**Background**

Builders of small assembly machines pick up rings, sleeves and connector shells from the inside, often with several pick-up heads side by side. They need a miniature pneumatic parallel gripper that one air line can work. The maker is a small precision-parts shop. Its smallest end mill is 1 mm, and its moulds for plastics must open in one straight pull.

**Goals**

- Two jaws, 2 mm of travel each, centring the part within 0.2 mm.
- 8 N a jaw opening at 6 bar and 2 N a jaw closing with the air vented, gripping up to 10 mm above the finger seat.
- Parts of up to 40 g. Fingers of up to 5 g each.
- Bare jaws open in 1.9 ms at 6 bar; 4 cycles a second.
- 3,000 grippers a year at a works cost below 60 euros.

**Constraints**

- Closed: at most 25 x 14 mm across and 30 mm long, shank included. Open: at most 30 mm across the jaws.
- Mass at most 15 g.
- Each jaw bears 10 N along the gripper's axis. Sideways play in the guide at most 0.05 mm.
- Filtered air, 4 to 8 bar, through an M3 port in the shank's end face. The valve is outside.
- Holder: bored through at 10 H8, 12 mm long. It needs at least 10 mm of shank, and its M3 set screw bears within 3.5 mm of the shank's free end. The holder's face is the stop.
- Fingers: a key 3 mm wide and up to 0.8 mm high, and one M2.5 screw that enters at most 4 mm.
- 5 to 60 °C. No brass, bronze, PTFE or silicone.

## Design

**Fitting a cylinder into a 10 mm shank**

The length decides the layout. The holder wants at least 10 mm of shank, and the whole gripper may be 30 mm long. A piston with its seal and stroke needs about 7 mm. Stacked above a solid shank, that would take my 27.2 mm to 34 mm. So the shank itself becomes the cylinder.

A bore of 8 mm in a shank of 9.98 mm leaves a wall of 0.99 mm. At 8 bar its hoop stress is 0.8 x 4 / 0.99 = 3.2 MPa, which is nothing. The danger is the holder's set screw, which could dent the bore. I start the bore 4 mm above the free end and stop the clamping flat at 3.6 mm.

The bore gives 50.3 mm², so 30 N at 6 bar and 40 N at 8 bar. A 6 mm bore would give 17 N at 6 bar. After 7.1 N of spring at mid stroke and 1.5 N of seal drag, that leaves at most 7 N a jaw at a piston stroke of 3.3 mm, even without friction. The brief asks for 8 N.

With one air line, a spring has to close the jaws. A coil of 0.6 mm stainless wire, 7.6 mm outside, fits round the piston's stem. It gives 5.6 N closed and 8.6 N open. At 4 bar the piston pushes with 20 N, so it still completes its stroke.

**Two jaws from one blade**

I consider bell cranks first. They need two pivots and a sliding joint at each end, and every clearance adds to the centring error. A plain wedge between the jaws is simpler, but it only pushes; the jaws would need return springs of their own in the head.

I choose one steel blade with two sloping slots. A 1 mm pin across each jaw runs in one slot. The wedge between the slots opens the jaws, and the horns outside them close them.

A piston stroke of 3.3 mm for 2 mm of jaw travel sets the slots 31.2° from the axis. At mid stroke and 6 bar, 30.2 − 7.1 − 1.5 = 21.6 N reaches the blade, or 21.6 x 3.3 / 4 = 17.8 N a jaw before friction. A 2 mm stroke would make that 10.8 N and leave little for friction. With grease and some cocking of the jaws I estimate 10.6 N at 2 mm above the finger seat and 8.2 N at 10 mm.

At 8 bar with the jaws blocked closed, each pin takes (40 − 5.6 − 1.5) / 2 = 16.5 N along the axis. Divided by sin 31.2° + 0.15 cos 31.2°, that is 26 N across the slot. Taken between the middles of the jaw's cheeks, the pin bends with 13 N x 1.3 mm / 0.098 mm³ = 172 MPa. A hardened dowel carries that steady load easily.

The blade is 16MnCr5, milled, then case-hardened. Its slots are 1.03 mm wide, just enough for the 1 mm end mill to rough them and finish the flanks.

**Keeping the play out of the guide**

A T-slot milled in the body would need every block and jaw held to a few hundredths. Instead, two bought needle rollers of 2 x 18.8 mm lie in reamed seats in the channel's walls, and the jaws run on them. The rollers come in grades 0.002 mm apart, so the assembler picks a pair that gives 0.02 to 0.03 mm of side play. Steel on greased steel also avoids a bronze or PTFE bearing.

The jaw has a slit, a hollow, two grooves and a pin lug. Milling all of that from bar 6,000 times a year would eat the cost target, so I have it metal injection moulded in 420 stainless. One jaw serves both sides, so one mould does. Only the finger seat, thread, pin hole and guide tracks are machined afterwards.

The housing and guide block are 6061 aluminium, turned and milled. They hold about 1.65 cm³ between them; in steel they would add some 8 g and break the 15 g limit. The piston is turned acetal, which is light and leaves no parting line across the seal's seat.

The cover is moulded acetal. The mould's core and tapered tongues form its jaw openings and snap barbs in one straight pull, so there is no slide to pay for over 3,000 covers a year.

**The blow at the end of the stroke**

Opening in 1.9 ms means a mean piston speed of 3.3 / 1.9 = 1.7 m/s. A hard stop would send the jaws' momentum through the pins into the horns all at once. A polyurethane ring, 1.6 mm high, therefore meets the spring seat at the end of the opening stroke. The slots run on for 0.5 mm so that the pins stay off their ends while the ring gives. When closed, the piston rests on the cylinder's floor.

The spring seat also guides the stem. It is pressed into the guide block because its cross slot must stay in line with the blade. Spring and air both push it against its shoulder.

**A blade wider than the bore**

The blade is 11.6 mm wide and cannot pass an 8 mm cylinder, so the body splits at the flange. Two M1.6 screws hold the halves together. At 8 bar, with 10 N pulling on each jaw, they share 60 N, or 30 N each. A 1 mm dowel clocks them.

Closed jaws end flush with the cover, so the cover cannot pass over them. That fixes the order:

1. Fit seal and buffer to the piston. Put spring seat and spring over the driver's tang, then screw on the piston with thread lock.
2. Push a pin into each jaw.
3. Press the dowel into the guide block, slide in the rods and snap on the cover.
4. Slide the jaws in through the cover's notches and hold them together.
5. Press the piston group in from below; the blade takes in the pins.
6. Lower the head onto the housing and drive the screws from below.

Sliding faces get lithium complex grease without silicone or PTFE. Service runs in reverse. The only line is the air hose at the M3 port; there are no cables.

**Against the brief**

- Travel: met at nominal sizes, about 2 mm a jaw. Slot clearance takes up to 0.035 mm of it, and the buffer's give under steady air adds up to 0.07 mm. Tolerances on the housing, guide block, piston, buffer and spring seat must still secure it.
- Centring within 0.2 mm: to be tested. Slot clearance alone allows each jaw 0.03 / cos 31.2° = 0.035 mm.
- 8 N opening: met by estimate with short fingers, 9.4 N at the worst end. Missed at 10 mm, where it falls to 7.0 N fully open. Before release, 8 / 7.0 = 1.14 times the force must come from a longer piston stroke, with the slots set closer to the axis, and from longer jaws and rods, which cock less. The 2.8 mm of length still free allow only 2.8 / 3 = 0.9 mm more stroke, barely enough alone, since the spring's room, the slots and the jaws' slit each grow by it; the jaws and rods have 3 mm of free width. Both changes may cost opening time, and both grips at 10 mm must be measured on a sample, closed and fully open.
- 2 N closing: not shown with short fingers, as my estimate of 2.1 N at worst is only 5% over. Missed at 10 mm, with 1.7 N when closed. Seal drag must be measured on the first sample. The same two changes have to give 2 / 1.7 = 1.18 times the force here.
- 40 g: met for a part held still; fast moves are to be tested. At a friction of 0.2 the weakest grip, the spring's 1.7 N a jaw, holds 2 x 0.2 x 1.7 = 0.68 N against 0.39 N of weight.
- 1.9 ms and 4 cycles a second: to be tested, including the spring's life under surge.
- 5 g fingers: to be tested. I estimate up to 950 MPa in the horns' roots at 8 bar, and 1,200 MPa with a cold, stiff buffer, which is close to their fatigue limit. A large valve on a very short tube must be throttled. Before release, wider horns must lower this stress, and the pins' bending in the same blow must be worked out.
- Size: met, 22 x 12 x 27.2 mm closed (limit 25 x 14 x 30) and about 26.1 mm open (limit 30).
- Mass: met, 11 g; my piece-by-piece estimate comes nearer 12 g, of 15 g allowed.
- 10 N along the axis: met for that load alone. With the jaw open, the finger's screw is 1 mm beyond the rods' ends, so these take 10 x 8.1 / 7.1 = 11.4 N, or 5.7 N a rod. On 1 mm of seat that is 5.7 / 1.15 = 5 MPa, and the aluminium yields at about 275 MPa. Together with a full grip on long fingers it is to be tested.
- Side play: met, 0.03 mm at most against 0.05 mm.
- Air supply: 4 to 8 bar is met on force, with 20 − 8.6 − 1.5 = 9.9 N left at 4 bar, fully open; leakage at 8 bar and full stroke at 4 bar are to be tested on every gripper.
- Holder, port and finger interfaces: met at nominal sizes, with 11.7 mm of shank for 10, 3.6 mm of flat for 3.5, an M3 port, a 3 x 0.8 mm key slot and 4.5 mm of thread for 4. The slot still needs plus tolerances.
- 5 to 60 °C: to be tested, cold for the buffer and warm for the stem's play.
- Barred materials: met; the pieces are aluminium, steel, acetal and polyurethane.
- Cost: not costed; quotes must settle the 60 euros before release. The shared jaw, the mould without slides and the bought rods and pins serve it.

Two more weaknesses stay open until the buyer answers. Losing air closes the jaws and drops a part held from inside: must a check valve ahead of the control valve prevent that? The jaws have no wipers, so this is a gripper for clean work: is the buyer's clean enough?

The model that follows still has the 3.3 mm stroke and the 18.8 mm rods.

design.py (build123d, millimetres) builds the pieces and their assembly, and ends with product, the parts list, where each made piece names the folder of its shop programs. Its other words: bodies: what moves as one, the first standing still; joins: how the copies of a body hold; joints: a tree, each at 0 in the pose drawn; stops: copies that meet at the end of a range; loops: pins that close a linkage; springs: their two ends; order: each copy with the way it comes from, and how far; show: about six seconds of the product at work; stands: false if it is held, hung or bolted down; mounted: what a wall, door or bench holds; along: threaded on before the wire is fixed; part_of: the larger machine; carries: the load of its use; yearly: how many are made in a year; spec: the ratings, loads, sizes and flows of such a product; aside: pushed off its place meanwhile; drives: what moves each axis; tools: tool points with their payload; tolerances: datums, sizes and fits that matter, by piece.

FILE: design.py
"""Micro pneumatic parallel gripper: 8 mm piston, closed by a spring, with a clamping shank.

Pieces are drawn with Z along the shank from its free end, X along the jaws' travel and Y across the head.
"""
from math import atan, cos, pi, radians, sin, tan

from build123d import *


# Envelope and travel
HEAD_D = 22
HEAD_W = 12
HEIGHT = 27.2
JAW_STROKE = 2
PISTON_STROKE = 3.3
OPENING_SECONDS = 0.0019
WORK_BAR = 6
MOST_BAR = 8
GREASE = "lithium complex grease NLGI 2, free of silicone and PTFE"
THREAD_LOCK = "cyanoacrylate thread lock for small screws in metal and plastics"

# Housing
SHANK_D = 9.98  # the middle of 10 h8 once anodised, for a holder bored 10 H8
SHANK_L = 11.7
SHANK_CHAMFER = 0.5
FLAT_L = 3.6
FLAT_Y = 4.3
COLLAR_D = 12.2
FLANGE_Z = 12.5
FLANGE_TOP = 13.9
EDGE_BREAK = 0.15
LEAD_IN = 0.3
PORT_D = 3  # air port M3
PORT_PITCH = 0.5
PORT_L = 3.2
SUMP_D = 7  # takes the piston's collar; its floor is the closed stop
BORE_D = 8
BORE_Z = 4
SEAL_LEAD = (0.6, 1.6)  # radial and axial size of the cone that gathers the seal's lip
PILOT_D = 9.6  # H7, centres the guide block
PILOT_Z = 12.9

# Guide block
WALL_D = 20
WALL_W = 10
WALL_TOP = 24.9
WALL_BEVEL = 0.5
WALL_END_BEVEL = 0.2
CHANNEL_W = 5.2
CHANNEL_Z = 16.6
SCALLOP_D = 8.8
SCALLOP_Z = 21.6  # below it the walls shut the drive pins in
SPIGOT_D = PILOT_D - 0.03
SPIGOT_Z = PILOT_Z + 0.2
SPRING_ROOM_D = 8.1
SEAT_BORE_D = 8  # H6
PASSAGE = (12.8, 2.5)  # for the driver's blade
RECESS = 0.4  # in both sides, under the ledges that hold the cover
RECESS_X = 4.6
RECESS_R = 2
CATCH_Z = 21

# Two ISO 7045 screws M1.6 x 4 with thread lock hold the block on the flange, and an ISO 2338 dowel 1 x 3 clocks it
SCREW_D = 1.6
SCREW_PITCH = 0.35
SCREW_L = 4
SCREW_HEAD_D = 3.2
SCREW_HEAD_H = 1.3
SCREW_RECESS = (1.6, 0.4)
SCREW_X = 8.1
SCREWS = [(SCREW_X, 0), (-SCREW_X, 0)]
SCREW_Z = 13.1  # under the head, which stays behind the collar's face
SCREW_HOLE_D = 1.8
HEAD_ROOM_D = 3.5
DOWEL_D = 1
DOWEL_L = 3
DOWEL_AT = (6.6, 3.1)
DOWEL_Z = 12.8
DOWEL_HOLE_D = 1.05  # in the flange
DOWEL_HOLE_L = 2.6  # in the block
PRESS = 0.01  # interference of the dowel

# Guide: two needle rollers, a little more than half in the walls and the rest in the jaws.
# They are picked from their grades, 0.002 apart, so that each jaw runs free with 0.02 to 0.03 of side play.
ROD_D = 2
ROD_L = 18.8
ROD_Y = 2.75
ROD_Z = 22.9
RODS = [(ROD_Y, ROD_Z), (-ROD_Y, ROD_Z)]
ROD_LEAD_X = 8.9  # where the lead-in of a seat begins
ROD_LEAD_ANGLE = 30
GROOVE_D = 2.2
# No wheel fits the round of the groove, so its flanks are two flat ground tracks in an open vee
TRACK_ANGLE = 30
SIDE_PLAY = 0.01  # on the thickest grade; thinner rods and their room in the H7 seats add the rest
TRACK_R = ROD_D / 2 + SIDE_PLAY / 2 * sin(radians(TRACK_ANGLE))

# Jaw, closed
JAW_W = 5
JAW_IN = 0.3
JAW_OUT = HEAD_D / 2
JAW_Z = 18.9
JAW_TOP = 26.3
JAW_CHAMFER = 0.45
LAND_X = 3.25
TAIL_TOP = 26
FINGER_X = 8.4
FINGER_SLOT_W = 3
FINGER_SLOT_DEPTH = 0.8
FINGER_Z = JAW_TOP - FINGER_SLOT_DEPTH
FINGER_THREAD = 2.5  # M2.5 for the finger's screw
FINGER_PITCH = 0.45
FINGER_SINK_D = 2.7
BELLY_Z = 21
BELLY_R = 0.5
BELLY_POCKET_D = 3.2  # under the thread
SLIT_W = 2.2
SLIT_PLAY = 0.2  # round the edge of the blade
DRILL_POINT = 140

# Wedge drive: an ISO 8734 dowel across each jaw runs in a sloping slot of the driver's blade.
# Greased (friction 0.15), at mid stroke and 6 bar, a jaw opens with 10.6 N at 2 mm above its finger seat and
# with 8.2 N at 10 mm; the spring closes it with 2.8 and 2.1 N.
PIN_D = 1
PIN_L = 5
PIN_SINK_D = PIN_D + 0.1
PIN_EDGE = 1.5 * PIN_D  # from the pin's centre to each end of its lug on the jaw
PIN_X = JAW_IN + PIN_EDGE
PIN_Z = 20.6
LUG_X = PIN_X + PIN_EDGE
CAM_W = PIN_D + 0.03
CAM_RATIO = JAW_STROKE / PISTON_STROKE
CAM_SLOPE = atan(CAM_RATIO)  # 31.2 degrees from the piston's axis
RUN_ON = 0.5  # keeps the pins off the slots' ends while the buffer gives
CAM_DEPTH = PISTON_STROKE + RUN_ON
CAM_END = (PIN_X + CAM_RATIO * CAM_DEPTH, PIN_Z - CAM_DEPTH)
HORN_LAP = 0.3  # of the closing flank, beyond the closed pin
HORN_TIP = (PIN_X + CAM_W / 2 * cos(CAM_SLOPE) - HORN_LAP * sin(CAM_SLOPE),
            PIN_Z + CAM_W / 2 * sin(CAM_SLOPE) + HORN_LAP * cos(CAM_SLOPE))

# Cover
DRAFT = 0.5
SHUT_OFF = 3  # draft where the mould's halves close on each other
COVER_WALL = 0.8
COVER_CORNER_R = 0.8
COVER_EDGE_R = 0.25
RIM_Z = WALL_TOP
COVER_PLAY = 0.15
BRIDGE_W = 6
BRIDGE_FOOT = RIM_Z - 0.4
BRIDGE_EAVES = 25.9
DOOR_TOP = JAW_TOP + COVER_PLAY  # the land passes under it when the jaws are held together
NOTCH_W = 5.4
NOTCH_Z = 18.6
NOTCH_X = 9.9  # where the notch's sides meet the inside
NOTCH_R = 0.3
BARB_GRIP = 0.3
BARB_W = 1.2
BARB_X = 5.3
BARB_LAND = 0.3
BARB_ON = 20  # slope of the ramp, from the axis
BARB_OFF = 35  # slope of the ledge, so that the cover pulls off again

# Piston and seal
PISTON_D = BORE_D - 0.05
PISTON_Z = PORT_L
PISTON_COLLAR_D = 6.2  # the seal is stretched over it
PISTON_COLLAR_H = 0.6
PISTON_SLOT = (1, 0.7)  # takes a screwdriver, and leads the air under the resting piston
PISTON_LAND = 0.8
SEAL_GROOVE_D = 5  # for a lip seal 8 x 5 x 2
SEAL_GROOVE_W = 2.3
SEAL_GROOVE_Z = PISTON_Z + PISTON_COLLAR_H
PISTON_TOP = SEAL_GROOVE_Z + SEAL_GROOVE_W + PISTON_LAND
SEAL_H = 2
SEAL_LIP = 0.4
SEAL_SQUEEZE = 0.15  # each lip bends by this
SEAL_RELIEF = 0.2  # of the back
HUB_D = 6.2  # centres the spring, on the piston and on the seat
HUB_TOP = PISTON_TOP + 0.6
STEM_GUIDE_D = 4.5  # H7
STEM_D = STEM_GUIDE_D - 0.06  # runs free in the pressed and anodised seat when warm
BUFFER_D = 6  # polyurethane of 90 Shore A
BUFFER_BORE_D = 4.4  # snug on the stem
BUFFER_H = 1.6

# Spring and its seat
SPRING_D = 7.6
SPRING_WIRE = 0.6
SPRING_COILS = 3.75
SPRING_FREE = 14.2  # 5.6 N closed and 8.6 N open
SPRING_FITTED = 7.8  # 4.5 when open; with its ground ends it is solid at 3.45
SPRING_TOP = PISTON_TOP + SPRING_FITTED
SEAT_D = SEAT_BORE_D + 0.02  # h6, a press fit that keeps its slot in line with the blade
SEAT_Z = HUB_TOP + BUFFER_H + PISTON_STROKE
SEAT_TOP = 16.8
SEAT_SLOT_Z = SPRING_TOP - 0.1

# Driver
BLADE_T = 2
BLADE_D = 11.6
BLADE_Z = SPRING_TOP + 0.15
BLADE_TOP = HORN_TIP[1] + LEAD_IN
BLADE_CHAMFER = 0.5
HORN_W = 1.2
TANG_D = 2.5  # M2.5
TANG_PITCH = 0.45
TANG_L = 7
TANG_PILOT = (3, 1)  # diameter and length; centres the driver in the stem
TANG_PLAIN = TANG_PILOT[1] + 2 * TANG_PITCH
STEM_PLAIN = TANG_PLAIN + 1.5 * TANG_PITCH
STEM_THREAD_L = TANG_L + 2 * TANG_PITCH
STEM_HOLE_L = STEM_THREAD_L + 3 * TANG_PITCH

ON_BASE = (Align.CENTER, Align.CENTER, Align.MIN)
HANGING = (Align.CENTER, Align.CENTER, Align.MAX)


def lean(height, angle):
    """How far a face at that angle leans over that height."""
    return height * tan(radians(angle))


def head_outline(plane, d, width, corner=0):
    """A disc with two sides cut away."""
    with BuildSketch(plane) as outline:
        Circle(d / 2)
        Rectangle(d, width, mode=Mode.INTERSECT)
        if corner:
            fillet([v for v in outline.vertices() if abs(v.Y) > 1], corner)
    return outline.sketch


def half_section(points):
    """A closed profile of (radius, z) points, to be revolved about Z."""
    with BuildSketch(Plane.XZ) as profile:
        with BuildLine():
            Polyline(points, close=True)
        make_face()
    return profile.sketch


def point_length(d):
    """The length of a drill's point."""
    return d / 2 / tan(radians(DRILL_POINT / 2))


def tapped_hole(d, pitch, thread_l, hole_l):
    """The room of a blind tapped hole, down from the origin."""
    core = d - pitch
    with BuildPart() as hole:
        revolve(half_section([(0, 0), (d / 2, 0), (d / 2, -thread_l), (core / 2, -thread_l),
                              (core / 2, -hole_l), (0, -hole_l - point_length(core))]), Axis.Z)
    return hole.part


# The housing's turned profiles, (radius, z), each from the end that it is cut from
SHANK_PROFILE = [
    (SHANK_D / 2 - LEAD_IN, 0), (SHANK_D / 2, SHANK_CHAMFER), (SHANK_D / 2, SHANK_L),
    (COLLAR_D / 2, SHANK_L), (COLLAR_D / 2, FLANGE_Z), (HEAD_D / 2, FLANGE_Z)]
FLANGE_PROFILE = [(HEAD_D / 2 - EDGE_BREAK, FLANGE_TOP), (HEAD_D / 2, FLANGE_TOP - EDGE_BREAK)]
BORE_PROFILE = [
    (PILOT_D / 2 + EDGE_BREAK, FLANGE_TOP), (PILOT_D / 2, FLANGE_TOP - LEAD_IN), (PILOT_D / 2, PILOT_Z),
    (BORE_D / 2 + SEAL_LEAD[0], PILOT_Z), (BORE_D / 2, PILOT_Z - SEAL_LEAD[1]), (BORE_D / 2, BORE_Z),
    (SUMP_D / 2, BORE_Z), (SUMP_D / 2, PORT_L)]


def make_housing():
    """Shank with the cylinder in it, collar and flange."""
    port = [(PORT_D / 2, PORT_L), (PORT_D / 2, 0)]
    with BuildPart() as housing:
        revolve(half_section(SHANK_PROFILE + FLANGE_PROFILE[::-1] + BORE_PROFILE + port), Axis.Z)
        # Straight sides of flange and collar
        with BuildSketch(Plane.YZ):
            Polygon((HEAD_D, 0), (HEAD_D, FLANGE_TOP), (HEAD_W / 2 - EDGE_BREAK, FLANGE_TOP),
                    (HEAD_W / 2, FLANGE_TOP - EDGE_BREAK), (HEAD_W / 2, 0), align=None)
            mirror(about=Plane.YZ)
        extrude(amount=HEAD_D, both=True, mode=Mode.SUBTRACT)
        # Flat for the holder's set screw
        with Locations((0, FLAT_Y, 0)):
            Box(SHANK_D, SHANK_D, FLAT_L, align=(Align.CENTER, Align.MIN, Align.MIN), mode=Mode.SUBTRACT)
        # Holes for the block's screws and dowel
        with Locations([Plane((x, y, FLANGE_Z), z_dir=(0, 0, -1)) for x, y in SCREWS]):
            CounterBoreHole(SCREW_HOLE_D / 2, HEAD_ROOM_D / 2, SCREW_Z - FLANGE_Z)
        with Locations((*DOWEL_AT, FLANGE_TOP)):
            Hole(DOWEL_HOLE_D / 2)
    return housing.part


def make_guide_block():
    """Two guide walls on a floor. Only the walls' tops look out of the cover."""
    with BuildPart() as block:
        extrude(head_outline(Plane.XY.offset(FLANGE_TOP), WALL_D, WALL_W), amount=WALL_TOP - FLANGE_TOP)
        chamfer(block.edges().filter_by(Axis.X).group_by(Axis.Z)[-1], WALL_BEVEL)
        revolve(half_section([(WALL_D / 2 - WALL_END_BEVEL, WALL_TOP), (WALL_D / 2, WALL_TOP),
                              (WALL_D / 2, WALL_TOP - WALL_END_BEVEL)]), Axis.Z, mode=Mode.SUBTRACT)
        # Jaw channel, rod seats and the scallops beside the bridge
        with BuildSketch(Plane.YZ):
            with Locations((0, CHANNEL_Z)):
                Rectangle(CHANNEL_W, HEIGHT, align=(Align.CENTER, Align.MIN))
            with Locations(RODS):
                Circle(ROD_D / 2)
        extrude(amount=HEAD_D, both=True, mode=Mode.SUBTRACT)
        with Locations([Plane((ROD_LEAD_X, y, z), z_dir=(1, 0, 0)) for y, z in RODS]):
            Cone(ROD_D / 2, ROD_D / 2 + lean(ROD_D, ROD_LEAD_ANGLE), ROD_D, align=ON_BASE, mode=Mode.SUBTRACT)
        with Locations((0, 0, SCALLOP_Z)):
            Cylinder(SCALLOP_D / 2, HEIGHT, align=ON_BASE, mode=Mode.SUBTRACT)
        # Spigot, the spring seat's bore, which ends under the walls, and the blade's passage
        with Locations((0, 0, SPIGOT_Z)):
            Cylinder(SPIGOT_D / 2, FLANGE_TOP - SPIGOT_Z, align=ON_BASE)
            Cylinder(SPRING_ROOM_D / 2, SPRING_TOP - SPIGOT_Z, align=ON_BASE, mode=Mode.SUBTRACT)
            Cylinder(SEAT_BORE_D / 2, SEAT_TOP - SPIGOT_Z, align=ON_BASE, mode=Mode.SUBTRACT)
        with BuildSketch(Plane.XY.offset(SPIGOT_Z)):
            SlotOverall(*PASSAGE)
        extrude(amount=CHANNEL_Z - SPIGOT_Z, mode=Mode.SUBTRACT)
        # Recesses for the cover's barbs
        with BuildSketch(Plane.XY.offset(FLANGE_TOP)):
            with GridLocations(2 * RECESS_X + WALL_W, WALL_W + 2 * (RECESS_R - RECESS), 2, 2):
                SlotCenterToCenter(WALL_W, 2 * RECESS_R)
        extrude(amount=CATCH_Z - FLANGE_TOP, mode=Mode.SUBTRACT)
        # Threads and dowel hole
        with Locations([(x, y, FLANGE_TOP) for x, y in SCREWS]):
            Hole(SCREW_D / 2)
        with Locations(Plane((*DOWEL_AT, FLANGE_TOP), z_dir=(0, 0, -1))):
            Hole((DOWEL_D - PRESS) / 2, DOWEL_HOLE_L)
    return block.part


def cover_room(top):
    """The cover's inside, from the flange up to that height."""
    inside = head_outline(Plane.XY.offset(FLANGE_TOP), HEAD_D - 2 * COVER_WALL, HEAD_W - 2 * COVER_WALL, NOTCH_R)
    with BuildPart() as room:
        extrude(inside, amount=top - FLANGE_TOP, taper=DRAFT)
    return room.part


def between_bridge_sides(wall=0):
    """All that lies between the bridge's two drafted sides, less a wall."""
    with BuildPart() as slab:
        with BuildSketch(Plane.XZ):
            with Locations((0, BRIDGE_FOOT)):
                Trapezoid(BRIDGE_W + 2 * lean(BRIDGE_EAVES - BRIDGE_FOOT, SHUT_OFF) - 2 * wall, BRIDGE_W,
                          90 - SHUT_OFF, align=(Align.CENTER, Align.MIN))
        extrude(amount=HEAD_W, both=True)
    return slab.part


def cover_bridge(wall=0):
    """The arch over the gap between the jaws; with a wall, the hollow in it."""
    half, eaves = (WALL_W if wall else HEAD_W) / 2, BRIDGE_EAVES - wall / 2
    foot_y, eaves_y = (half - lean(z - FLANGE_TOP, DRAFT) for z in (BRIDGE_FOOT, eaves))
    with BuildPart() as bridge:
        with BuildSketch(Plane.YZ):
            with BuildLine():
                Polyline((-eaves_y, eaves), (-foot_y, BRIDGE_FOOT), (foot_y, BRIDGE_FOOT), (eaves_y, eaves))
                ThreePointArc((eaves_y, eaves), (0, HEIGHT - wall), (-eaves_y, eaves))
            make_face()
        extrude(amount=BRIDGE_W, both=True)
        add(between_bridge_sides(wall), mode=Mode.INTERSECT)
        fillet(bridge.edges().filter_by(lambda edge: edge.center().Z > RIM_Z), COVER_EDGE_R)
    return bridge.part


def under_bridge():
    """Room for the walls' tops, a door each way for the jaws, and the bridge's hollow."""
    with BuildPart() as room:
        add(cover_room(WALL_TOP + COVER_PLAY))
        with BuildSketch(Plane.YZ.offset(BRIDGE_W / 2), Plane.YZ.offset(-BRIDGE_W / 2)) as door:
            with Locations((0, WALL_TOP)):
                Trapezoid(NOTCH_W, DOOR_TOP - WALL_TOP, 90 - DRAFT, align=(Align.CENTER, Align.MIN))
            fillet(door.vertices().group_by(Axis.Y)[-1], NOTCH_R)
        extrude(amount=COVER_WALL + 2 * COVER_EDGE_R, both=True)
        add(between_bridge_sides(), mode=Mode.INTERSECT)
        add(cover_bridge(COVER_WALL))
    return room.part


BARB_TIP = (WALL_W / 2 - BARB_GRIP, CATCH_Z - BARB_GRIP / tan(radians(BARB_OFF)))
BARB_Y = HEAD_W / 2 - COVER_WALL - lean(BARB_TIP[1] - FLANGE_TOP, DRAFT)


def cover_barbs():
    """Four barbs that slope both ways"""
    (tip_y, tip_z), root = BARB_TIP, 2 * BARB_GRIP
    with BuildPart() as barbs:
        with BuildSketch(Plane.YZ.offset(BARB_X), Plane.YZ.offset(-BARB_X)):
            Polygon((tip_y + root, tip_z + root / tan(radians(BARB_OFF))), BARB_TIP, (tip_y, tip_z - BARB_LAND),
                    (tip_y + root, tip_z - BARB_LAND - root / tan(radians(BARB_ON))), align=None)
            mirror(about=Plane.YZ)
        extrude(amount=BARB_W / 2, both=True)
    return barbs.part


def tongue(width, wall, z):
    """Where the mould reaches down the inside of the wall at +Y, from the rim to that height."""
    spread, back = lean(RIM_Z - z, SHUT_OFF), lean(RIM_Z - z, DRAFT)
    with BuildPart() as room:
        with BuildSketch(Plane((0, wall, z))):
            Rectangle(width, BARB_W, align=(Align.CENTER, Align.MAX))
        with BuildSketch(Plane((0, wall + back, RIM_Z))):
            Rectangle(width + 2 * spread, BARB_W + spread + back, align=(Align.CENTER, Align.MAX))
        loft(ruled=True)
    return room.part


def cover_openings():
    """What is open toward the jaw end: the notches for the jaws, and the room over each barb."""
    spread = lean(HEIGHT - NOTCH_Z, DRAFT)
    at_notch, at_barb = tongue(NOTCH_W, NOTCH_X, NOTCH_Z), tongue(BARB_W, BARB_Y, BARB_TIP[1])
    with BuildPart() as openings:
        with BuildSketch(Plane.YZ.offset(HEAD_D / 2), Plane.YZ.offset(-HEAD_D / 2)) as notch:
            Polygon((-NOTCH_W / 2, NOTCH_Z), (NOTCH_W / 2, NOTCH_Z), (NOTCH_W / 2 + spread, HEIGHT),
                    (-NOTCH_W / 2 - spread, HEIGHT), align=None)
            fillet(notch.vertices().group_by(Axis.Y)[0], NOTCH_R)
        extrude(amount=2 * COVER_WALL, both=True)
        with PolarLocations(0, 2, start_angle=90):
            add(at_notch)
        with Locations([Location((x, 0, 0), turn) for x in (BARB_X, -BARB_X) for turn in (0, 180)]):
            add(at_barb)
    return openings.part


def cover_body():
    """The cover's outer shape, solid."""
    outline = head_outline(Plane.XY.offset(FLANGE_TOP), HEAD_D, HEAD_W, COVER_CORNER_R)
    with BuildPart() as body:
        extrude(outline, amount=RIM_Z - FLANGE_TOP, taper=DRAFT)
        fillet(body.edges().group_by(Axis.Z)[-1], COVER_EDGE_R)
        add(cover_bridge())
    return body.part


def make_cover():
    """Sleeve with a bridge. It stands on the flange and shuts the guide rods in lengthwise."""
    with BuildPart() as cover:
        add(cover_body())
        for room in (cover_room(RIM_Z), under_bridge(), cover_openings()):
            add(room, mode=Mode.SUBTRACT)
        add(cover_barbs())
    return cover.part


def horn_edge(z):
    """The x of the blade's outer edge at that height. It runs parallel to the slot."""
    return PIN_X + (CAM_W / 2 + HORN_W) / cos(CAM_SLOPE) - (z - PIN_Z) * CAM_RATIO


def jaw_hollows():
    """The slit that takes the driver's blade over its whole stroke, and the pocket under the thread"""
    top = BLADE_TOP + CAM_DEPTH + SLIT_PLAY / 2
    with BuildPart() as hollows:
        with BuildSketch(Plane.XZ):
            Polygon((0, JAW_Z), (horn_edge(JAW_Z) + SLIT_PLAY, JAW_Z), (horn_edge(top) + SLIT_PLAY, top), (0, top),
                    align=None)
        extrude(amount=SLIT_W / 2, both=True)
        with Locations((FINGER_X, 0, JAW_Z)):
            Cylinder(BELLY_POCKET_D / 2, BELLY_Z - JAW_Z, align=ON_BASE)
    return hollows.part


def jaw_body(stock=0, track_stock=0):
    """The jaw without its holes. Stock stays in the finger slot and on the tracks."""
    with BuildPart() as jaw:
        # Block with tail, land, finger slot and lip; it is hollowed below, between the pin's lug and the thread
        with BuildSketch(Plane.XZ) as side:
            Polygon((JAW_IN, JAW_Z), (LUG_X, JAW_Z), (LUG_X, BELLY_Z), (FINGER_X, BELLY_Z), (FINGER_X, JAW_Z),
                    (JAW_OUT, JAW_Z), (JAW_OUT, JAW_TOP), (LAND_X, JAW_TOP), (LAND_X, TAIL_TOP), (JAW_IN, TAIL_TOP),
                    align=None)
            fillet([v for v in side.vertices() if JAW_IN < v.X < JAW_OUT and v.Y < ROD_Z], BELLY_R)
        extrude(amount=JAW_W / 2, both=True)
        chamfer(jaw.edges().filter_by(Axis.Z).group_by(Axis.X)[-1], JAW_CHAMFER)
        chamfer(jaw.edges().filter_by(Axis.Z).group_by(Axis.X)[0], EDGE_BREAK)
        chamfer(jaw.edges().group_by(Axis.Z)[-1], EDGE_BREAK)
        chamfer(jaw.edges().group_by(Axis.Z)[0].sort_by(Axis.X)[-1], EDGE_BREAK)
        with BuildSketch(Plane.XZ):
            with Locations((FINGER_X, FINGER_Z + stock)):
                Rectangle(FINGER_SLOT_W - 2 * stock, FINGER_SLOT_W, align=(Align.CENTER, Align.MIN))
            with Locations((FINGER_X, JAW_TOP)):
                Trapezoid(FINGER_SLOT_W + 2 * EDGE_BREAK, FINGER_SLOT_DEPTH / 2, 45, rotation=180,
                          align=(Align.CENTER, Align.MIN))
        extrude(amount=JAW_W, both=True, mode=Mode.SUBTRACT)
        add(jaw_hollows(), mode=Mode.SUBTRACT)
        # Guide grooves, with a lead-in at each end
        apex = (TRACK_R - track_stock) / sin(radians(TRACK_ANGLE))
        mouth = lean(apex, TRACK_ANGLE)
        with BuildSketch(Plane.YZ):
            with Locations(RODS[0]):
                Circle(GROOVE_D / 2)
                Polygon((-apex, 0), (0, -mouth), (0, mouth), align=None, mode=Mode.INTERSECT)
            mirror(about=Plane.YZ)
        extrude(amount=HEAD_D, mode=Mode.SUBTRACT)
        with Locations([Plane((x, y, z), z_dir=(inward, 0, 0))
                        for x, inward in ((JAW_IN, 1), (JAW_OUT, -1)) for y, z in RODS]):
            Cone(GROOVE_D / 2 + LEAD_IN / 3, GROOVE_D / 2 - LEAD_IN, 4 * LEAD_IN / 3, align=ON_BASE, mode=Mode.SUBTRACT)
    return jaw.part


def make_jaw():
    """One jaw serves both sides."""
    with BuildPart() as jaw:
        add(jaw_body())
        with Locations((FINGER_X, 0, FINGER_Z)):
            CounterSinkHole(FINGER_THREAD / 2, FINGER_SINK_D / 2, counter_sink_angle=DRILL_POINT)
        # Seat of the drive pin, H7 for a push fit
        with Locations(Plane((PIN_X, JAW_W / 2, PIN_Z), z_dir=(0, 1, 0))):
            CounterSinkHole(PIN_D / 2, PIN_SINK_D / 2, counter_sink_angle=90)
    return jaw.part


PISTON_PROFILE = [
    (STEM_D / 2 - EDGE_BREAK, BLADE_Z), (STEM_D / 2, BLADE_Z - LEAD_IN), (STEM_D / 2, HUB_TOP),
    (HUB_D / 2, HUB_TOP), (HUB_D / 2, PISTON_TOP),
    (PISTON_D / 2 - EDGE_BREAK, PISTON_TOP), (PISTON_D / 2, PISTON_TOP - EDGE_BREAK)]
PISTON_FOOT = [
    (PISTON_COLLAR_D / 2 - LEAD_IN, PISTON_Z), (PISTON_COLLAR_D / 2, PISTON_Z + LEAD_IN),
    (PISTON_COLLAR_D / 2, SEAL_GROOVE_Z + SEAL_GROOVE_W / 2), (PISTON_D / 2, SEAL_GROOVE_Z + SEAL_GROOVE_W / 2)]


def make_piston():
    """Piston with its stem. Thread lock fills the primed thread, and holds the driver's tang both ways"""
    thread = tapped_hole(TANG_D, TANG_PITCH, STEM_THREAD_L, STEM_HOLE_L)
    with BuildPart() as piston:
        revolve(half_section([(0, BLADE_Z), *PISTON_PROFILE, *PISTON_FOOT[::-1], (0, PISTON_Z)]), Axis.Z)
        with BuildSketch(Plane.XY.offset(SEAL_GROOVE_Z)):
            Circle(BORE_D)
            Circle(SEAL_GROOVE_D / 2, mode=Mode.SUBTRACT)
        extrude(amount=SEAL_GROOVE_W, mode=Mode.SUBTRACT)
        with Locations((0, 0, BLADE_Z)):
            add(thread, mode=Mode.SUBTRACT)
            Cylinder(TANG_PILOT[0] / 2, STEM_PLAIN, align=HANGING, mode=Mode.SUBTRACT)
        with Locations((0, 0, PISTON_Z)):
            Box(BORE_D, *PISTON_SLOT, align=ON_BASE, mode=Mode.SUBTRACT)
    return piston.part


def make_piston_seal():
    """Lip ring with its lips at z = 0, toward the port. The lips are drawn free"""
    root, back = SEAL_GROOVE_D / 2, BORE_D / 2 - SEAL_RELIEF
    inner, outer = root - SEAL_SQUEEZE, BORE_D / 2 + SEAL_SQUEEZE
    with BuildPart() as seal:
        revolve(half_section([(inner, 0), (inner + SEAL_LIP, 0), ((root + back) / 2, SEAL_H - 2 * SEAL_LIP),
                              (outer - SEAL_LIP, 0), (outer, 0), (back, SEAL_H / 2), (back, SEAL_H),
                              (root, SEAL_H), (root, SEAL_H / 2)]), Axis.Z)
    return seal.part


def make_buffer():
    """Ring on the piston's hub. It meets the spring seat at the end of the opening stroke"""
    with BuildPart() as buffer:
        with BuildSketch():
            Circle(BUFFER_D / 2)
            Circle(BUFFER_BORE_D / 2, mode=Mode.SUBTRACT)
        extrude(amount=BUFFER_H)
    return buffer.part


def make_spring():
    """Return spring at its fitted length"""
    with BuildPart() as spring:
        with BuildSketch():
            Circle(SPRING_D / 2)
            Circle(SPRING_D / 2 - SPRING_WIRE, mode=Mode.SUBTRACT)
        extrude(amount=SPRING_FITTED)
    return spring.part


SLEEVE_PROFILE = [(HUB_D / 2, SEAT_Z), (HUB_D / 2, SPRING_TOP), (SEAT_D / 2, SPRING_TOP)]


def make_spring_seat():
    """Flanged sleeve in the guide block: it holds the spring, guides the stem and stops the buffer"""
    with BuildPart() as seat:
        revolve(half_section([(STEM_GUIDE_D / 2, SEAT_Z + LEAD_IN), (STEM_GUIDE_D / 2 + EDGE_BREAK, SEAT_Z),
                              *SLEEVE_PROFILE, (SEAT_D / 2, SEAT_TOP - LEAD_IN), (SEAT_D / 2 - LEAD_IN, SEAT_TOP),
                              (STEM_GUIDE_D / 2, SEAT_TOP)]), Axis.Z)
        # The blade dips into a slot across the flange, which also vents the spring's room
        with Locations((0, 0, SEAT_SLOT_Z)):
            Box(*PASSAGE, HEIGHT, align=ON_BASE, mode=Mode.SUBTRACT)
    return seat.part


BLADE_PROFILE = [(horn_edge(BLADE_TOP), BLADE_TOP), (BLADE_D / 2, PIN_Z - (BLADE_D / 2 - horn_edge(PIN_Z)) / CAM_RATIO)]
TANG_PROFILE = [
    (TANG_D / 2 - LEAD_IN, BLADE_Z - TANG_L), (TANG_D / 2, BLADE_Z - TANG_L + LEAD_IN),
    (TANG_D / 2, BLADE_Z - TANG_PILOT[1]), (TANG_PILOT[0] / 2, BLADE_Z - TANG_PILOT[1] + EDGE_BREAK),
    (TANG_PILOT[0] / 2, BLADE_Z), (BLADE_D / 2 - BLADE_CHAMFER, BLADE_Z), (BLADE_D / 2, BLADE_Z + BLADE_CHAMFER)]


def make_driver():
    """Hardened blade on a threaded tang. Its wedge spreads the pins, and its horns draw them in"""
    tip_x, tip_z = HORN_TIP
    with BuildPart() as driver:
        revolve(half_section([(0, BLADE_TOP), *BLADE_PROFILE, *TANG_PROFILE[::-1], (0, BLADE_Z - TANG_L)]), Axis.Z)
        with BuildSketch(Plane.XY.offset(BLADE_Z)):
            with GridLocations(0, BLADE_T + HEAD_W, 1, 2):
                Rectangle(HEAD_W, HEAD_W)
        extrude(amount=HEIGHT, mode=Mode.SUBTRACT)
        # Both slots open into one mouth, whose lead-ins gather the pins
        with BuildSketch(Plane.XZ):
            SlotCenterPoint((PIN_X, PIN_Z), CAM_END, CAM_W)
            split(bisect_by=Plane.XZ.offset(-tip_z))
            Polygon((0, tip_z), HORN_TIP, (tip_x + LEAD_IN, BLADE_TOP), (0, BLADE_TOP), align=None)
            mirror(about=Plane.YZ)
        extrude(amount=BLADE_T, both=True, mode=Mode.SUBTRACT)
    return driver.part


def dowel(d, length):
    """A ground pin, from z = 0 to its length."""
    with BuildPart() as pin:
        Cylinder(d / 2, length, align=ON_BASE)
        chamfer(pin.edges().filter_by(GeomType.CIRCLE), d / 10)
    return pin.part


def make_guide_rod():
    return dowel(ROD_D, ROD_L)


def make_drive_pin():
    return dowel(PIN_D, PIN_L)


def make_dowel():
    return dowel(DOWEL_D, DOWEL_L)


def make_block_screw():
    """ISO 7045 pan head screw with a cross recess."""
    with BuildPart() as screw:
        Cylinder(SCREW_HEAD_D / 2, SCREW_HEAD_H, align=ON_BASE)
        fillet(screw.edges().sort_by(Axis.Z)[-1], SCREW_HEAD_H / 3)
        Cylinder(SCREW_D / 2, SCREW_L, align=HANGING)
        with BuildSketch(Plane.XY.offset(SCREW_HEAD_H)):
            Rectangle(*SCREW_RECESS)
            Rectangle(*SCREW_RECESS, rotation=90)
        extrude(amount=-SCREW_D / 2, mode=Mode.SUBTRACT)
    return screw.part


LYING = Plane((0, 0, HEAD_W / 2), x_dir=(0, -1, 0), z_dir=(-1, 0, 0))


def at(x, y, z):
    """A point of the gripper in the product's frame."""
    return list(LYING.from_local_coords((x, y, z)))


def way(x, y, z):
    """A direction or a move of the gripper in the product's frame."""
    return list(LYING.x_dir * x + LYING.y_dir * y + LYING.z_dir * z)


def thrust(bar):
    """The piston's force in newtons."""
    return round(bar / 10 * pi * BORE_D ** 2 / 4)


def tang_thread(male, start, end):
    """The thread between driver and piston, between two depths under the blade."""
    return [{"male": male, "d": TANG_D, "pitch": TANG_PITCH,
             "from": [0, 0, BLADE_Z - start], "to": [0, 0, BLADE_Z - end]}]


if __name__ == "__main__":
    place = LYING.location
    jaw, rod, pin, screw = make_jaw(), make_guide_rod(), make_drive_pin(), make_block_screw()
    assembly = Compound(children=[
        place * make_housing(),  # Housing-1
        place * make_guide_block(),  # Guide block-1
        place * Pos(*DOWEL_AT, DOWEL_Z) * make_dowel(),  # Dowel-1
        *[place * Location((x, y, SCREW_Z), (180, 0, 0)) * screw for x, y in SCREWS],  # Block screw
        place * make_cover(),  # Cover-1
        *[place * Rot(0, 0, turn) * jaw for turn in (0, 180)],  # Jaw
        *[place * Location((-ROD_L / 2, y, z), (0, 90, 0)) * rod for y, z in RODS],  # Guide rod
        place * make_piston(),  # Piston-1
        place * Pos(0, 0, SEAL_GROOVE_Z + SEAL_GROOVE_W - SEAL_H) * make_piston_seal(),  # Piston seal-1
        place * Pos(0, 0, HUB_TOP) * make_buffer(),  # Buffer-1
        place * Pos(0, 0, PISTON_TOP) * make_spring(),  # Spring-1
        place * make_spring_seat(),  # Spring seat-1
        place * make_driver(),  # Driver-1
        *[place * Location((x, PIN_L / 2, PIN_Z), (90, 0, 0)) * pin for x in (PIN_X, -PIN_X)],  # Drive pin
    ])

product = {
    "name": "Micro pneumatic parallel gripper",
    "yearly": 3000,
    "pieces": {
        "Housing": {"folder": "housing", "material": "aluminium 6061-T6", "finish": "anodised aluminium"},
        "Guide block": {"folder": "guide_block", "material": "aluminium 6061-T6", "finish": "anodised aluminium"},
        "Cover": {"folder": "cover", "material": "acetal (POM)", "finish": "#0088ce plastic"},
        "Jaw": {"folder": "jaw", "material": "stainless steel 420", "finish": "stainless steel"},
        "Piston": {"folder": "piston", "material": "acetal (POM)", "finish": "white plastic",
                   "threads": tang_thread(False, STEM_PLAIN, STEM_THREAD_L)},
        "Buffer": {"folder": "buffer", "material": "TPU", "finish": "#d9a520 plastic"},
        "Spring": {"folder": "spring", "material": "stainless steel 304", "finish": "stainless steel"},
        "Spring seat": {"folder": "spring_seat", "material": "aluminium 6061-T6", "finish": "anodised aluminium"},
        "Driver": {"folder": "driver", "material": "case-hardening steel 16MnCr5", "finish": "blackened steel",
                   "threads": tang_thread(True, TANG_PLAIN, TANG_L)},
        "Piston seal": {"bought": "pneumatic piston lip seal 8 x 5 x 2, polyurethane, 10 bar",
                        "material": "TPU", "finish": "#d9a520 plastic", "grams": 0.05},
        "Guide rod": {"bought": "hardened needle roller 2 x 18.8, grade G2, sorted in steps of 0.002",
                      "material": "bearing steel 100Cr6", "finish": "steel", "grams": 0.46},
        "Drive pin": {"bought": "ISO 8734 hardened dowel pin 1 m6 x 5, length 0/-0.2",
                      "material": "bearing steel 100Cr6", "finish": "steel", "grams": 0.03},
        "Dowel": {"bought": "ISO2338 1x3", "finish": "stainless steel"},
        "Block screw": {"bought": "ISO7045 M1.6x4", "finish": "stainless steel"},
    },
    "bodies": {
        "frame": ["Housing-1", "Guide block-1", "Dowel-1", "Block screw-1", "Block screw-2", "Cover-1",
                  "Guide rod-1", "Guide rod-2", "Spring seat-1", "Spring-1"],
        "piston": ["Piston-1", "Piston seal-1", "Buffer-1", "Driver-1"],
        "jaw A": ["Jaw-1", "Drive pin-1"],
        "jaw B": ["Jaw-2", "Drive pin-2"],
    },
    "joins": [["Cover-1", "Guide block-1", "snap"], ["Spring seat-1", "Guide block-1", "press"],
              ["Dowel-1", "Guide block-1", "press"]],
    "joints": [
        {"name": "piston", "type": "slide", "on": "frame", "moves": "piston",
         "at": at(0, 0, PISTON_TOP), "axis": way(0, 0, 1), "range": [0, PISTON_STROKE]},
        {"name": "jaw A", "type": "slide", "on": "frame", "moves": "jaw A",
         "at": at(ROD_L / 4, 0, ROD_Z), "axis": way(1, 0, 0), "range": [0, JAW_STROKE]},
        {"name": "jaw B", "type": "slide", "on": "frame", "moves": "jaw B",
         "at": at(-ROD_L / 4, 0, ROD_Z), "axis": way(-1, 0, 0), "range": [0, JAW_STROKE]},
    ],
    "loops": [
        {"type": "slot", "between": ["piston", body], "at": at(side * PIN_X, 0, PIN_Z), "axis": way(0, 1, 0),
         "along": way(side * JAW_STROKE, 0, -PISTON_STROKE)} for body, side in (("jaw A", 1), ("jaw B", -1))
    ],
    "stops": [
        {"joint": "piston", "at": 0, "between": ["Piston-1", "Housing-1"]},
        {"joint": "piston", "at": PISTON_STROKE, "between": ["Buffer-1", "Spring seat-1"]},
    ],
    "springs": [{"copy": "Spring-1", "from": ["piston", at(0, 0, PISTON_TOP)], "to": ["frame", at(0, 0, SPRING_TOP)]}],
    # Supply: air at 4 to 8 bar from an outside 3/2 valve, through the M3 port. There are no cables, boards or sensors.
    "drives": [{"joint": "piston", "by": ["Housing-1", "Piston-1"], "rated": thrust(WORK_BAR),
                "peak": thrust(MOST_BAR), "speed": round(PISTON_STROKE / OPENING_SECONDS, -2)}],
    "tools": [{"on": "Jaw-1", "at": at(FINGER_X, 0, FINGER_Z), "payload_kg": 0.02},
              {"on": "Jaw-2", "at": at(-FINGER_X, 0, FINGER_Z), "payload_kg": 0.02}],
    # Greased as they go in: the cylinder, the seal, the blade's slots, the stem guide, the rods, the tracks and pins
    "order": [
        {"put": ["Housing-1"], "grease": GREASE},
        {"group": "sealed piston", "steps": [
            {"put": ["Piston-1"]},
            {"put": ["Piston seal-1"], "from": way(0, 0, -1), "travel": 5, "grease": GREASE},
            {"put": ["Buffer-1"], "from": way(0, 0, 1), "travel": 9}]},
        # The driver is held by its blade, and the piston is turned by its slot until the stem bears on the blade.
        # The tang stays free of grease, and the thread lock goes into the stem, so that none reaches the guide
        {"group": "cartridge", "steps": [
            {"put": ["Driver-1"], "grease": GREASE},
            {"put": ["Spring seat-1"], "from": way(0, 0, -1), "travel": 10, "grease": GREASE},
            {"put": ["Spring-1"], "from": way(0, 0, -1), "travel": 10},
            {"put": ["@sealed piston"], "from": way(0, 0, -1), "travel": 15, "lock": THREAD_LOCK}]},
        *[{"group": f"pinned jaw {n}", "steps": [
            {"put": [f"Jaw-{n}"]},
            {"put": [f"Drive pin-{n}"], "from": way(0, side, 0), "travel": 7}]} for n, side in ((1, 1), (2, -1))],
        # The cover goes on first and the jaws slide in through its notches; for service they leave before it
        {"group": "head", "steps": [
            {"put": ["Guide block-1"]},
            {"put": ["Dowel-1"], "from": way(0, 0, -1), "travel": 5},
            {"put": ["Guide rod-1", "Guide rod-2"], "from": way(1, 0, 0), "travel": 22, "grease": GREASE},
            {"put": ["Cover-1"], "from": way(0, 0, 1), "travel": 14},
            {"put": ["@pinned jaw 1"], "from": way(1, 0, 0), "travel": 13, "grease": GREASE},
            {"put": ["@pinned jaw 2"], "from": way(-1, 0, 0), "travel": 13, "grease": GREASE},
            # The jaws are held together; the blade takes their pins in, and parts them as the seat is pressed home
            {"put": ["@cartridge"], "from": way(0, 0, -1), "travel": 12,
             "aside": {f"{piece}-{n}": way(-side * JAW_IN, 0, 0)
                       for piece in ("Jaw", "Drive pin") for n, side in ((1, 1), (2, -1))}}]},
        {"put": ["@head"], "from": way(0, 0, 1), "travel": 14},
        {"put": ["Block screw-1", "Block screw-2"], "from": way(0, 0, -1), "travel": 18, "lock": THREAD_LOCK},
    ],
    "show": [
        {"move": {"piston": PISTON_STROKE}, "seconds": 1.2},
        {"move": {"piston": PISTON_STROKE}, "seconds": 0.8},
        {"move": {"piston": 0}, "seconds": 1.4},
        {"move": {"piston": PISTON_STROKE}, "seconds": 0.5},
        {"move": {"piston": 0}, "seconds": 0.8},
        {"move": {"piston": PISTON_STROKE}, "seconds": 0.5},
        {"move": {"piston": 0}, "seconds": 0.8},
    ],
    "carries": [{"on": [copy], "newtons": 10, "way": way(0, 0, 1)} for copy in ("Jaw-1", "Jaw-2")],
    "tolerances": {
        "Guide block": {"features": [{"at": [0, SEAT_BORE_D / 2, SEAT_TOP - 1], "size": "H6"}]},
        "Spring seat": {"features": [{"at": [0, SEAT_D / 2, SEAT_TOP - 1], "size": "h6"}]},
    },
    "stands": False,
    "mounted": ["Housing-1"],
    "part_of": "assembly machine",
    "spec": {
        "size": [HEIGHT, HEAD_D, HEAD_W],
        "grams": 11,
        "mates": [["Housing-1", "M3"], ["Jaw-1", "M2.5"], ["Jaw-2", "M2.5"]],
        "work": [{"drive": "piston", "by": "fluid", "out": out, "travel": JAW_STROKE, "newtons": 16,
                  "rated": thrust(WORK_BAR)} for out in ("jaw A", "jaw B")],
        "loads": [{"in": "Housing-1", "bar": MOST_BAR}, {"joint": "piston", "newtons": thrust(MOST_BAR)}],
        # The air leaves by the port again; "out" is the room under the seal
        "flows": [{"of": "air", "bar": MOST_BAR, "in": at(0, 0, 0.5),
                   "out": at((SUMP_D + PISTON_COLLAR_D) / 4, 0, SEAL_GROOVE_Z)}],
    },
}
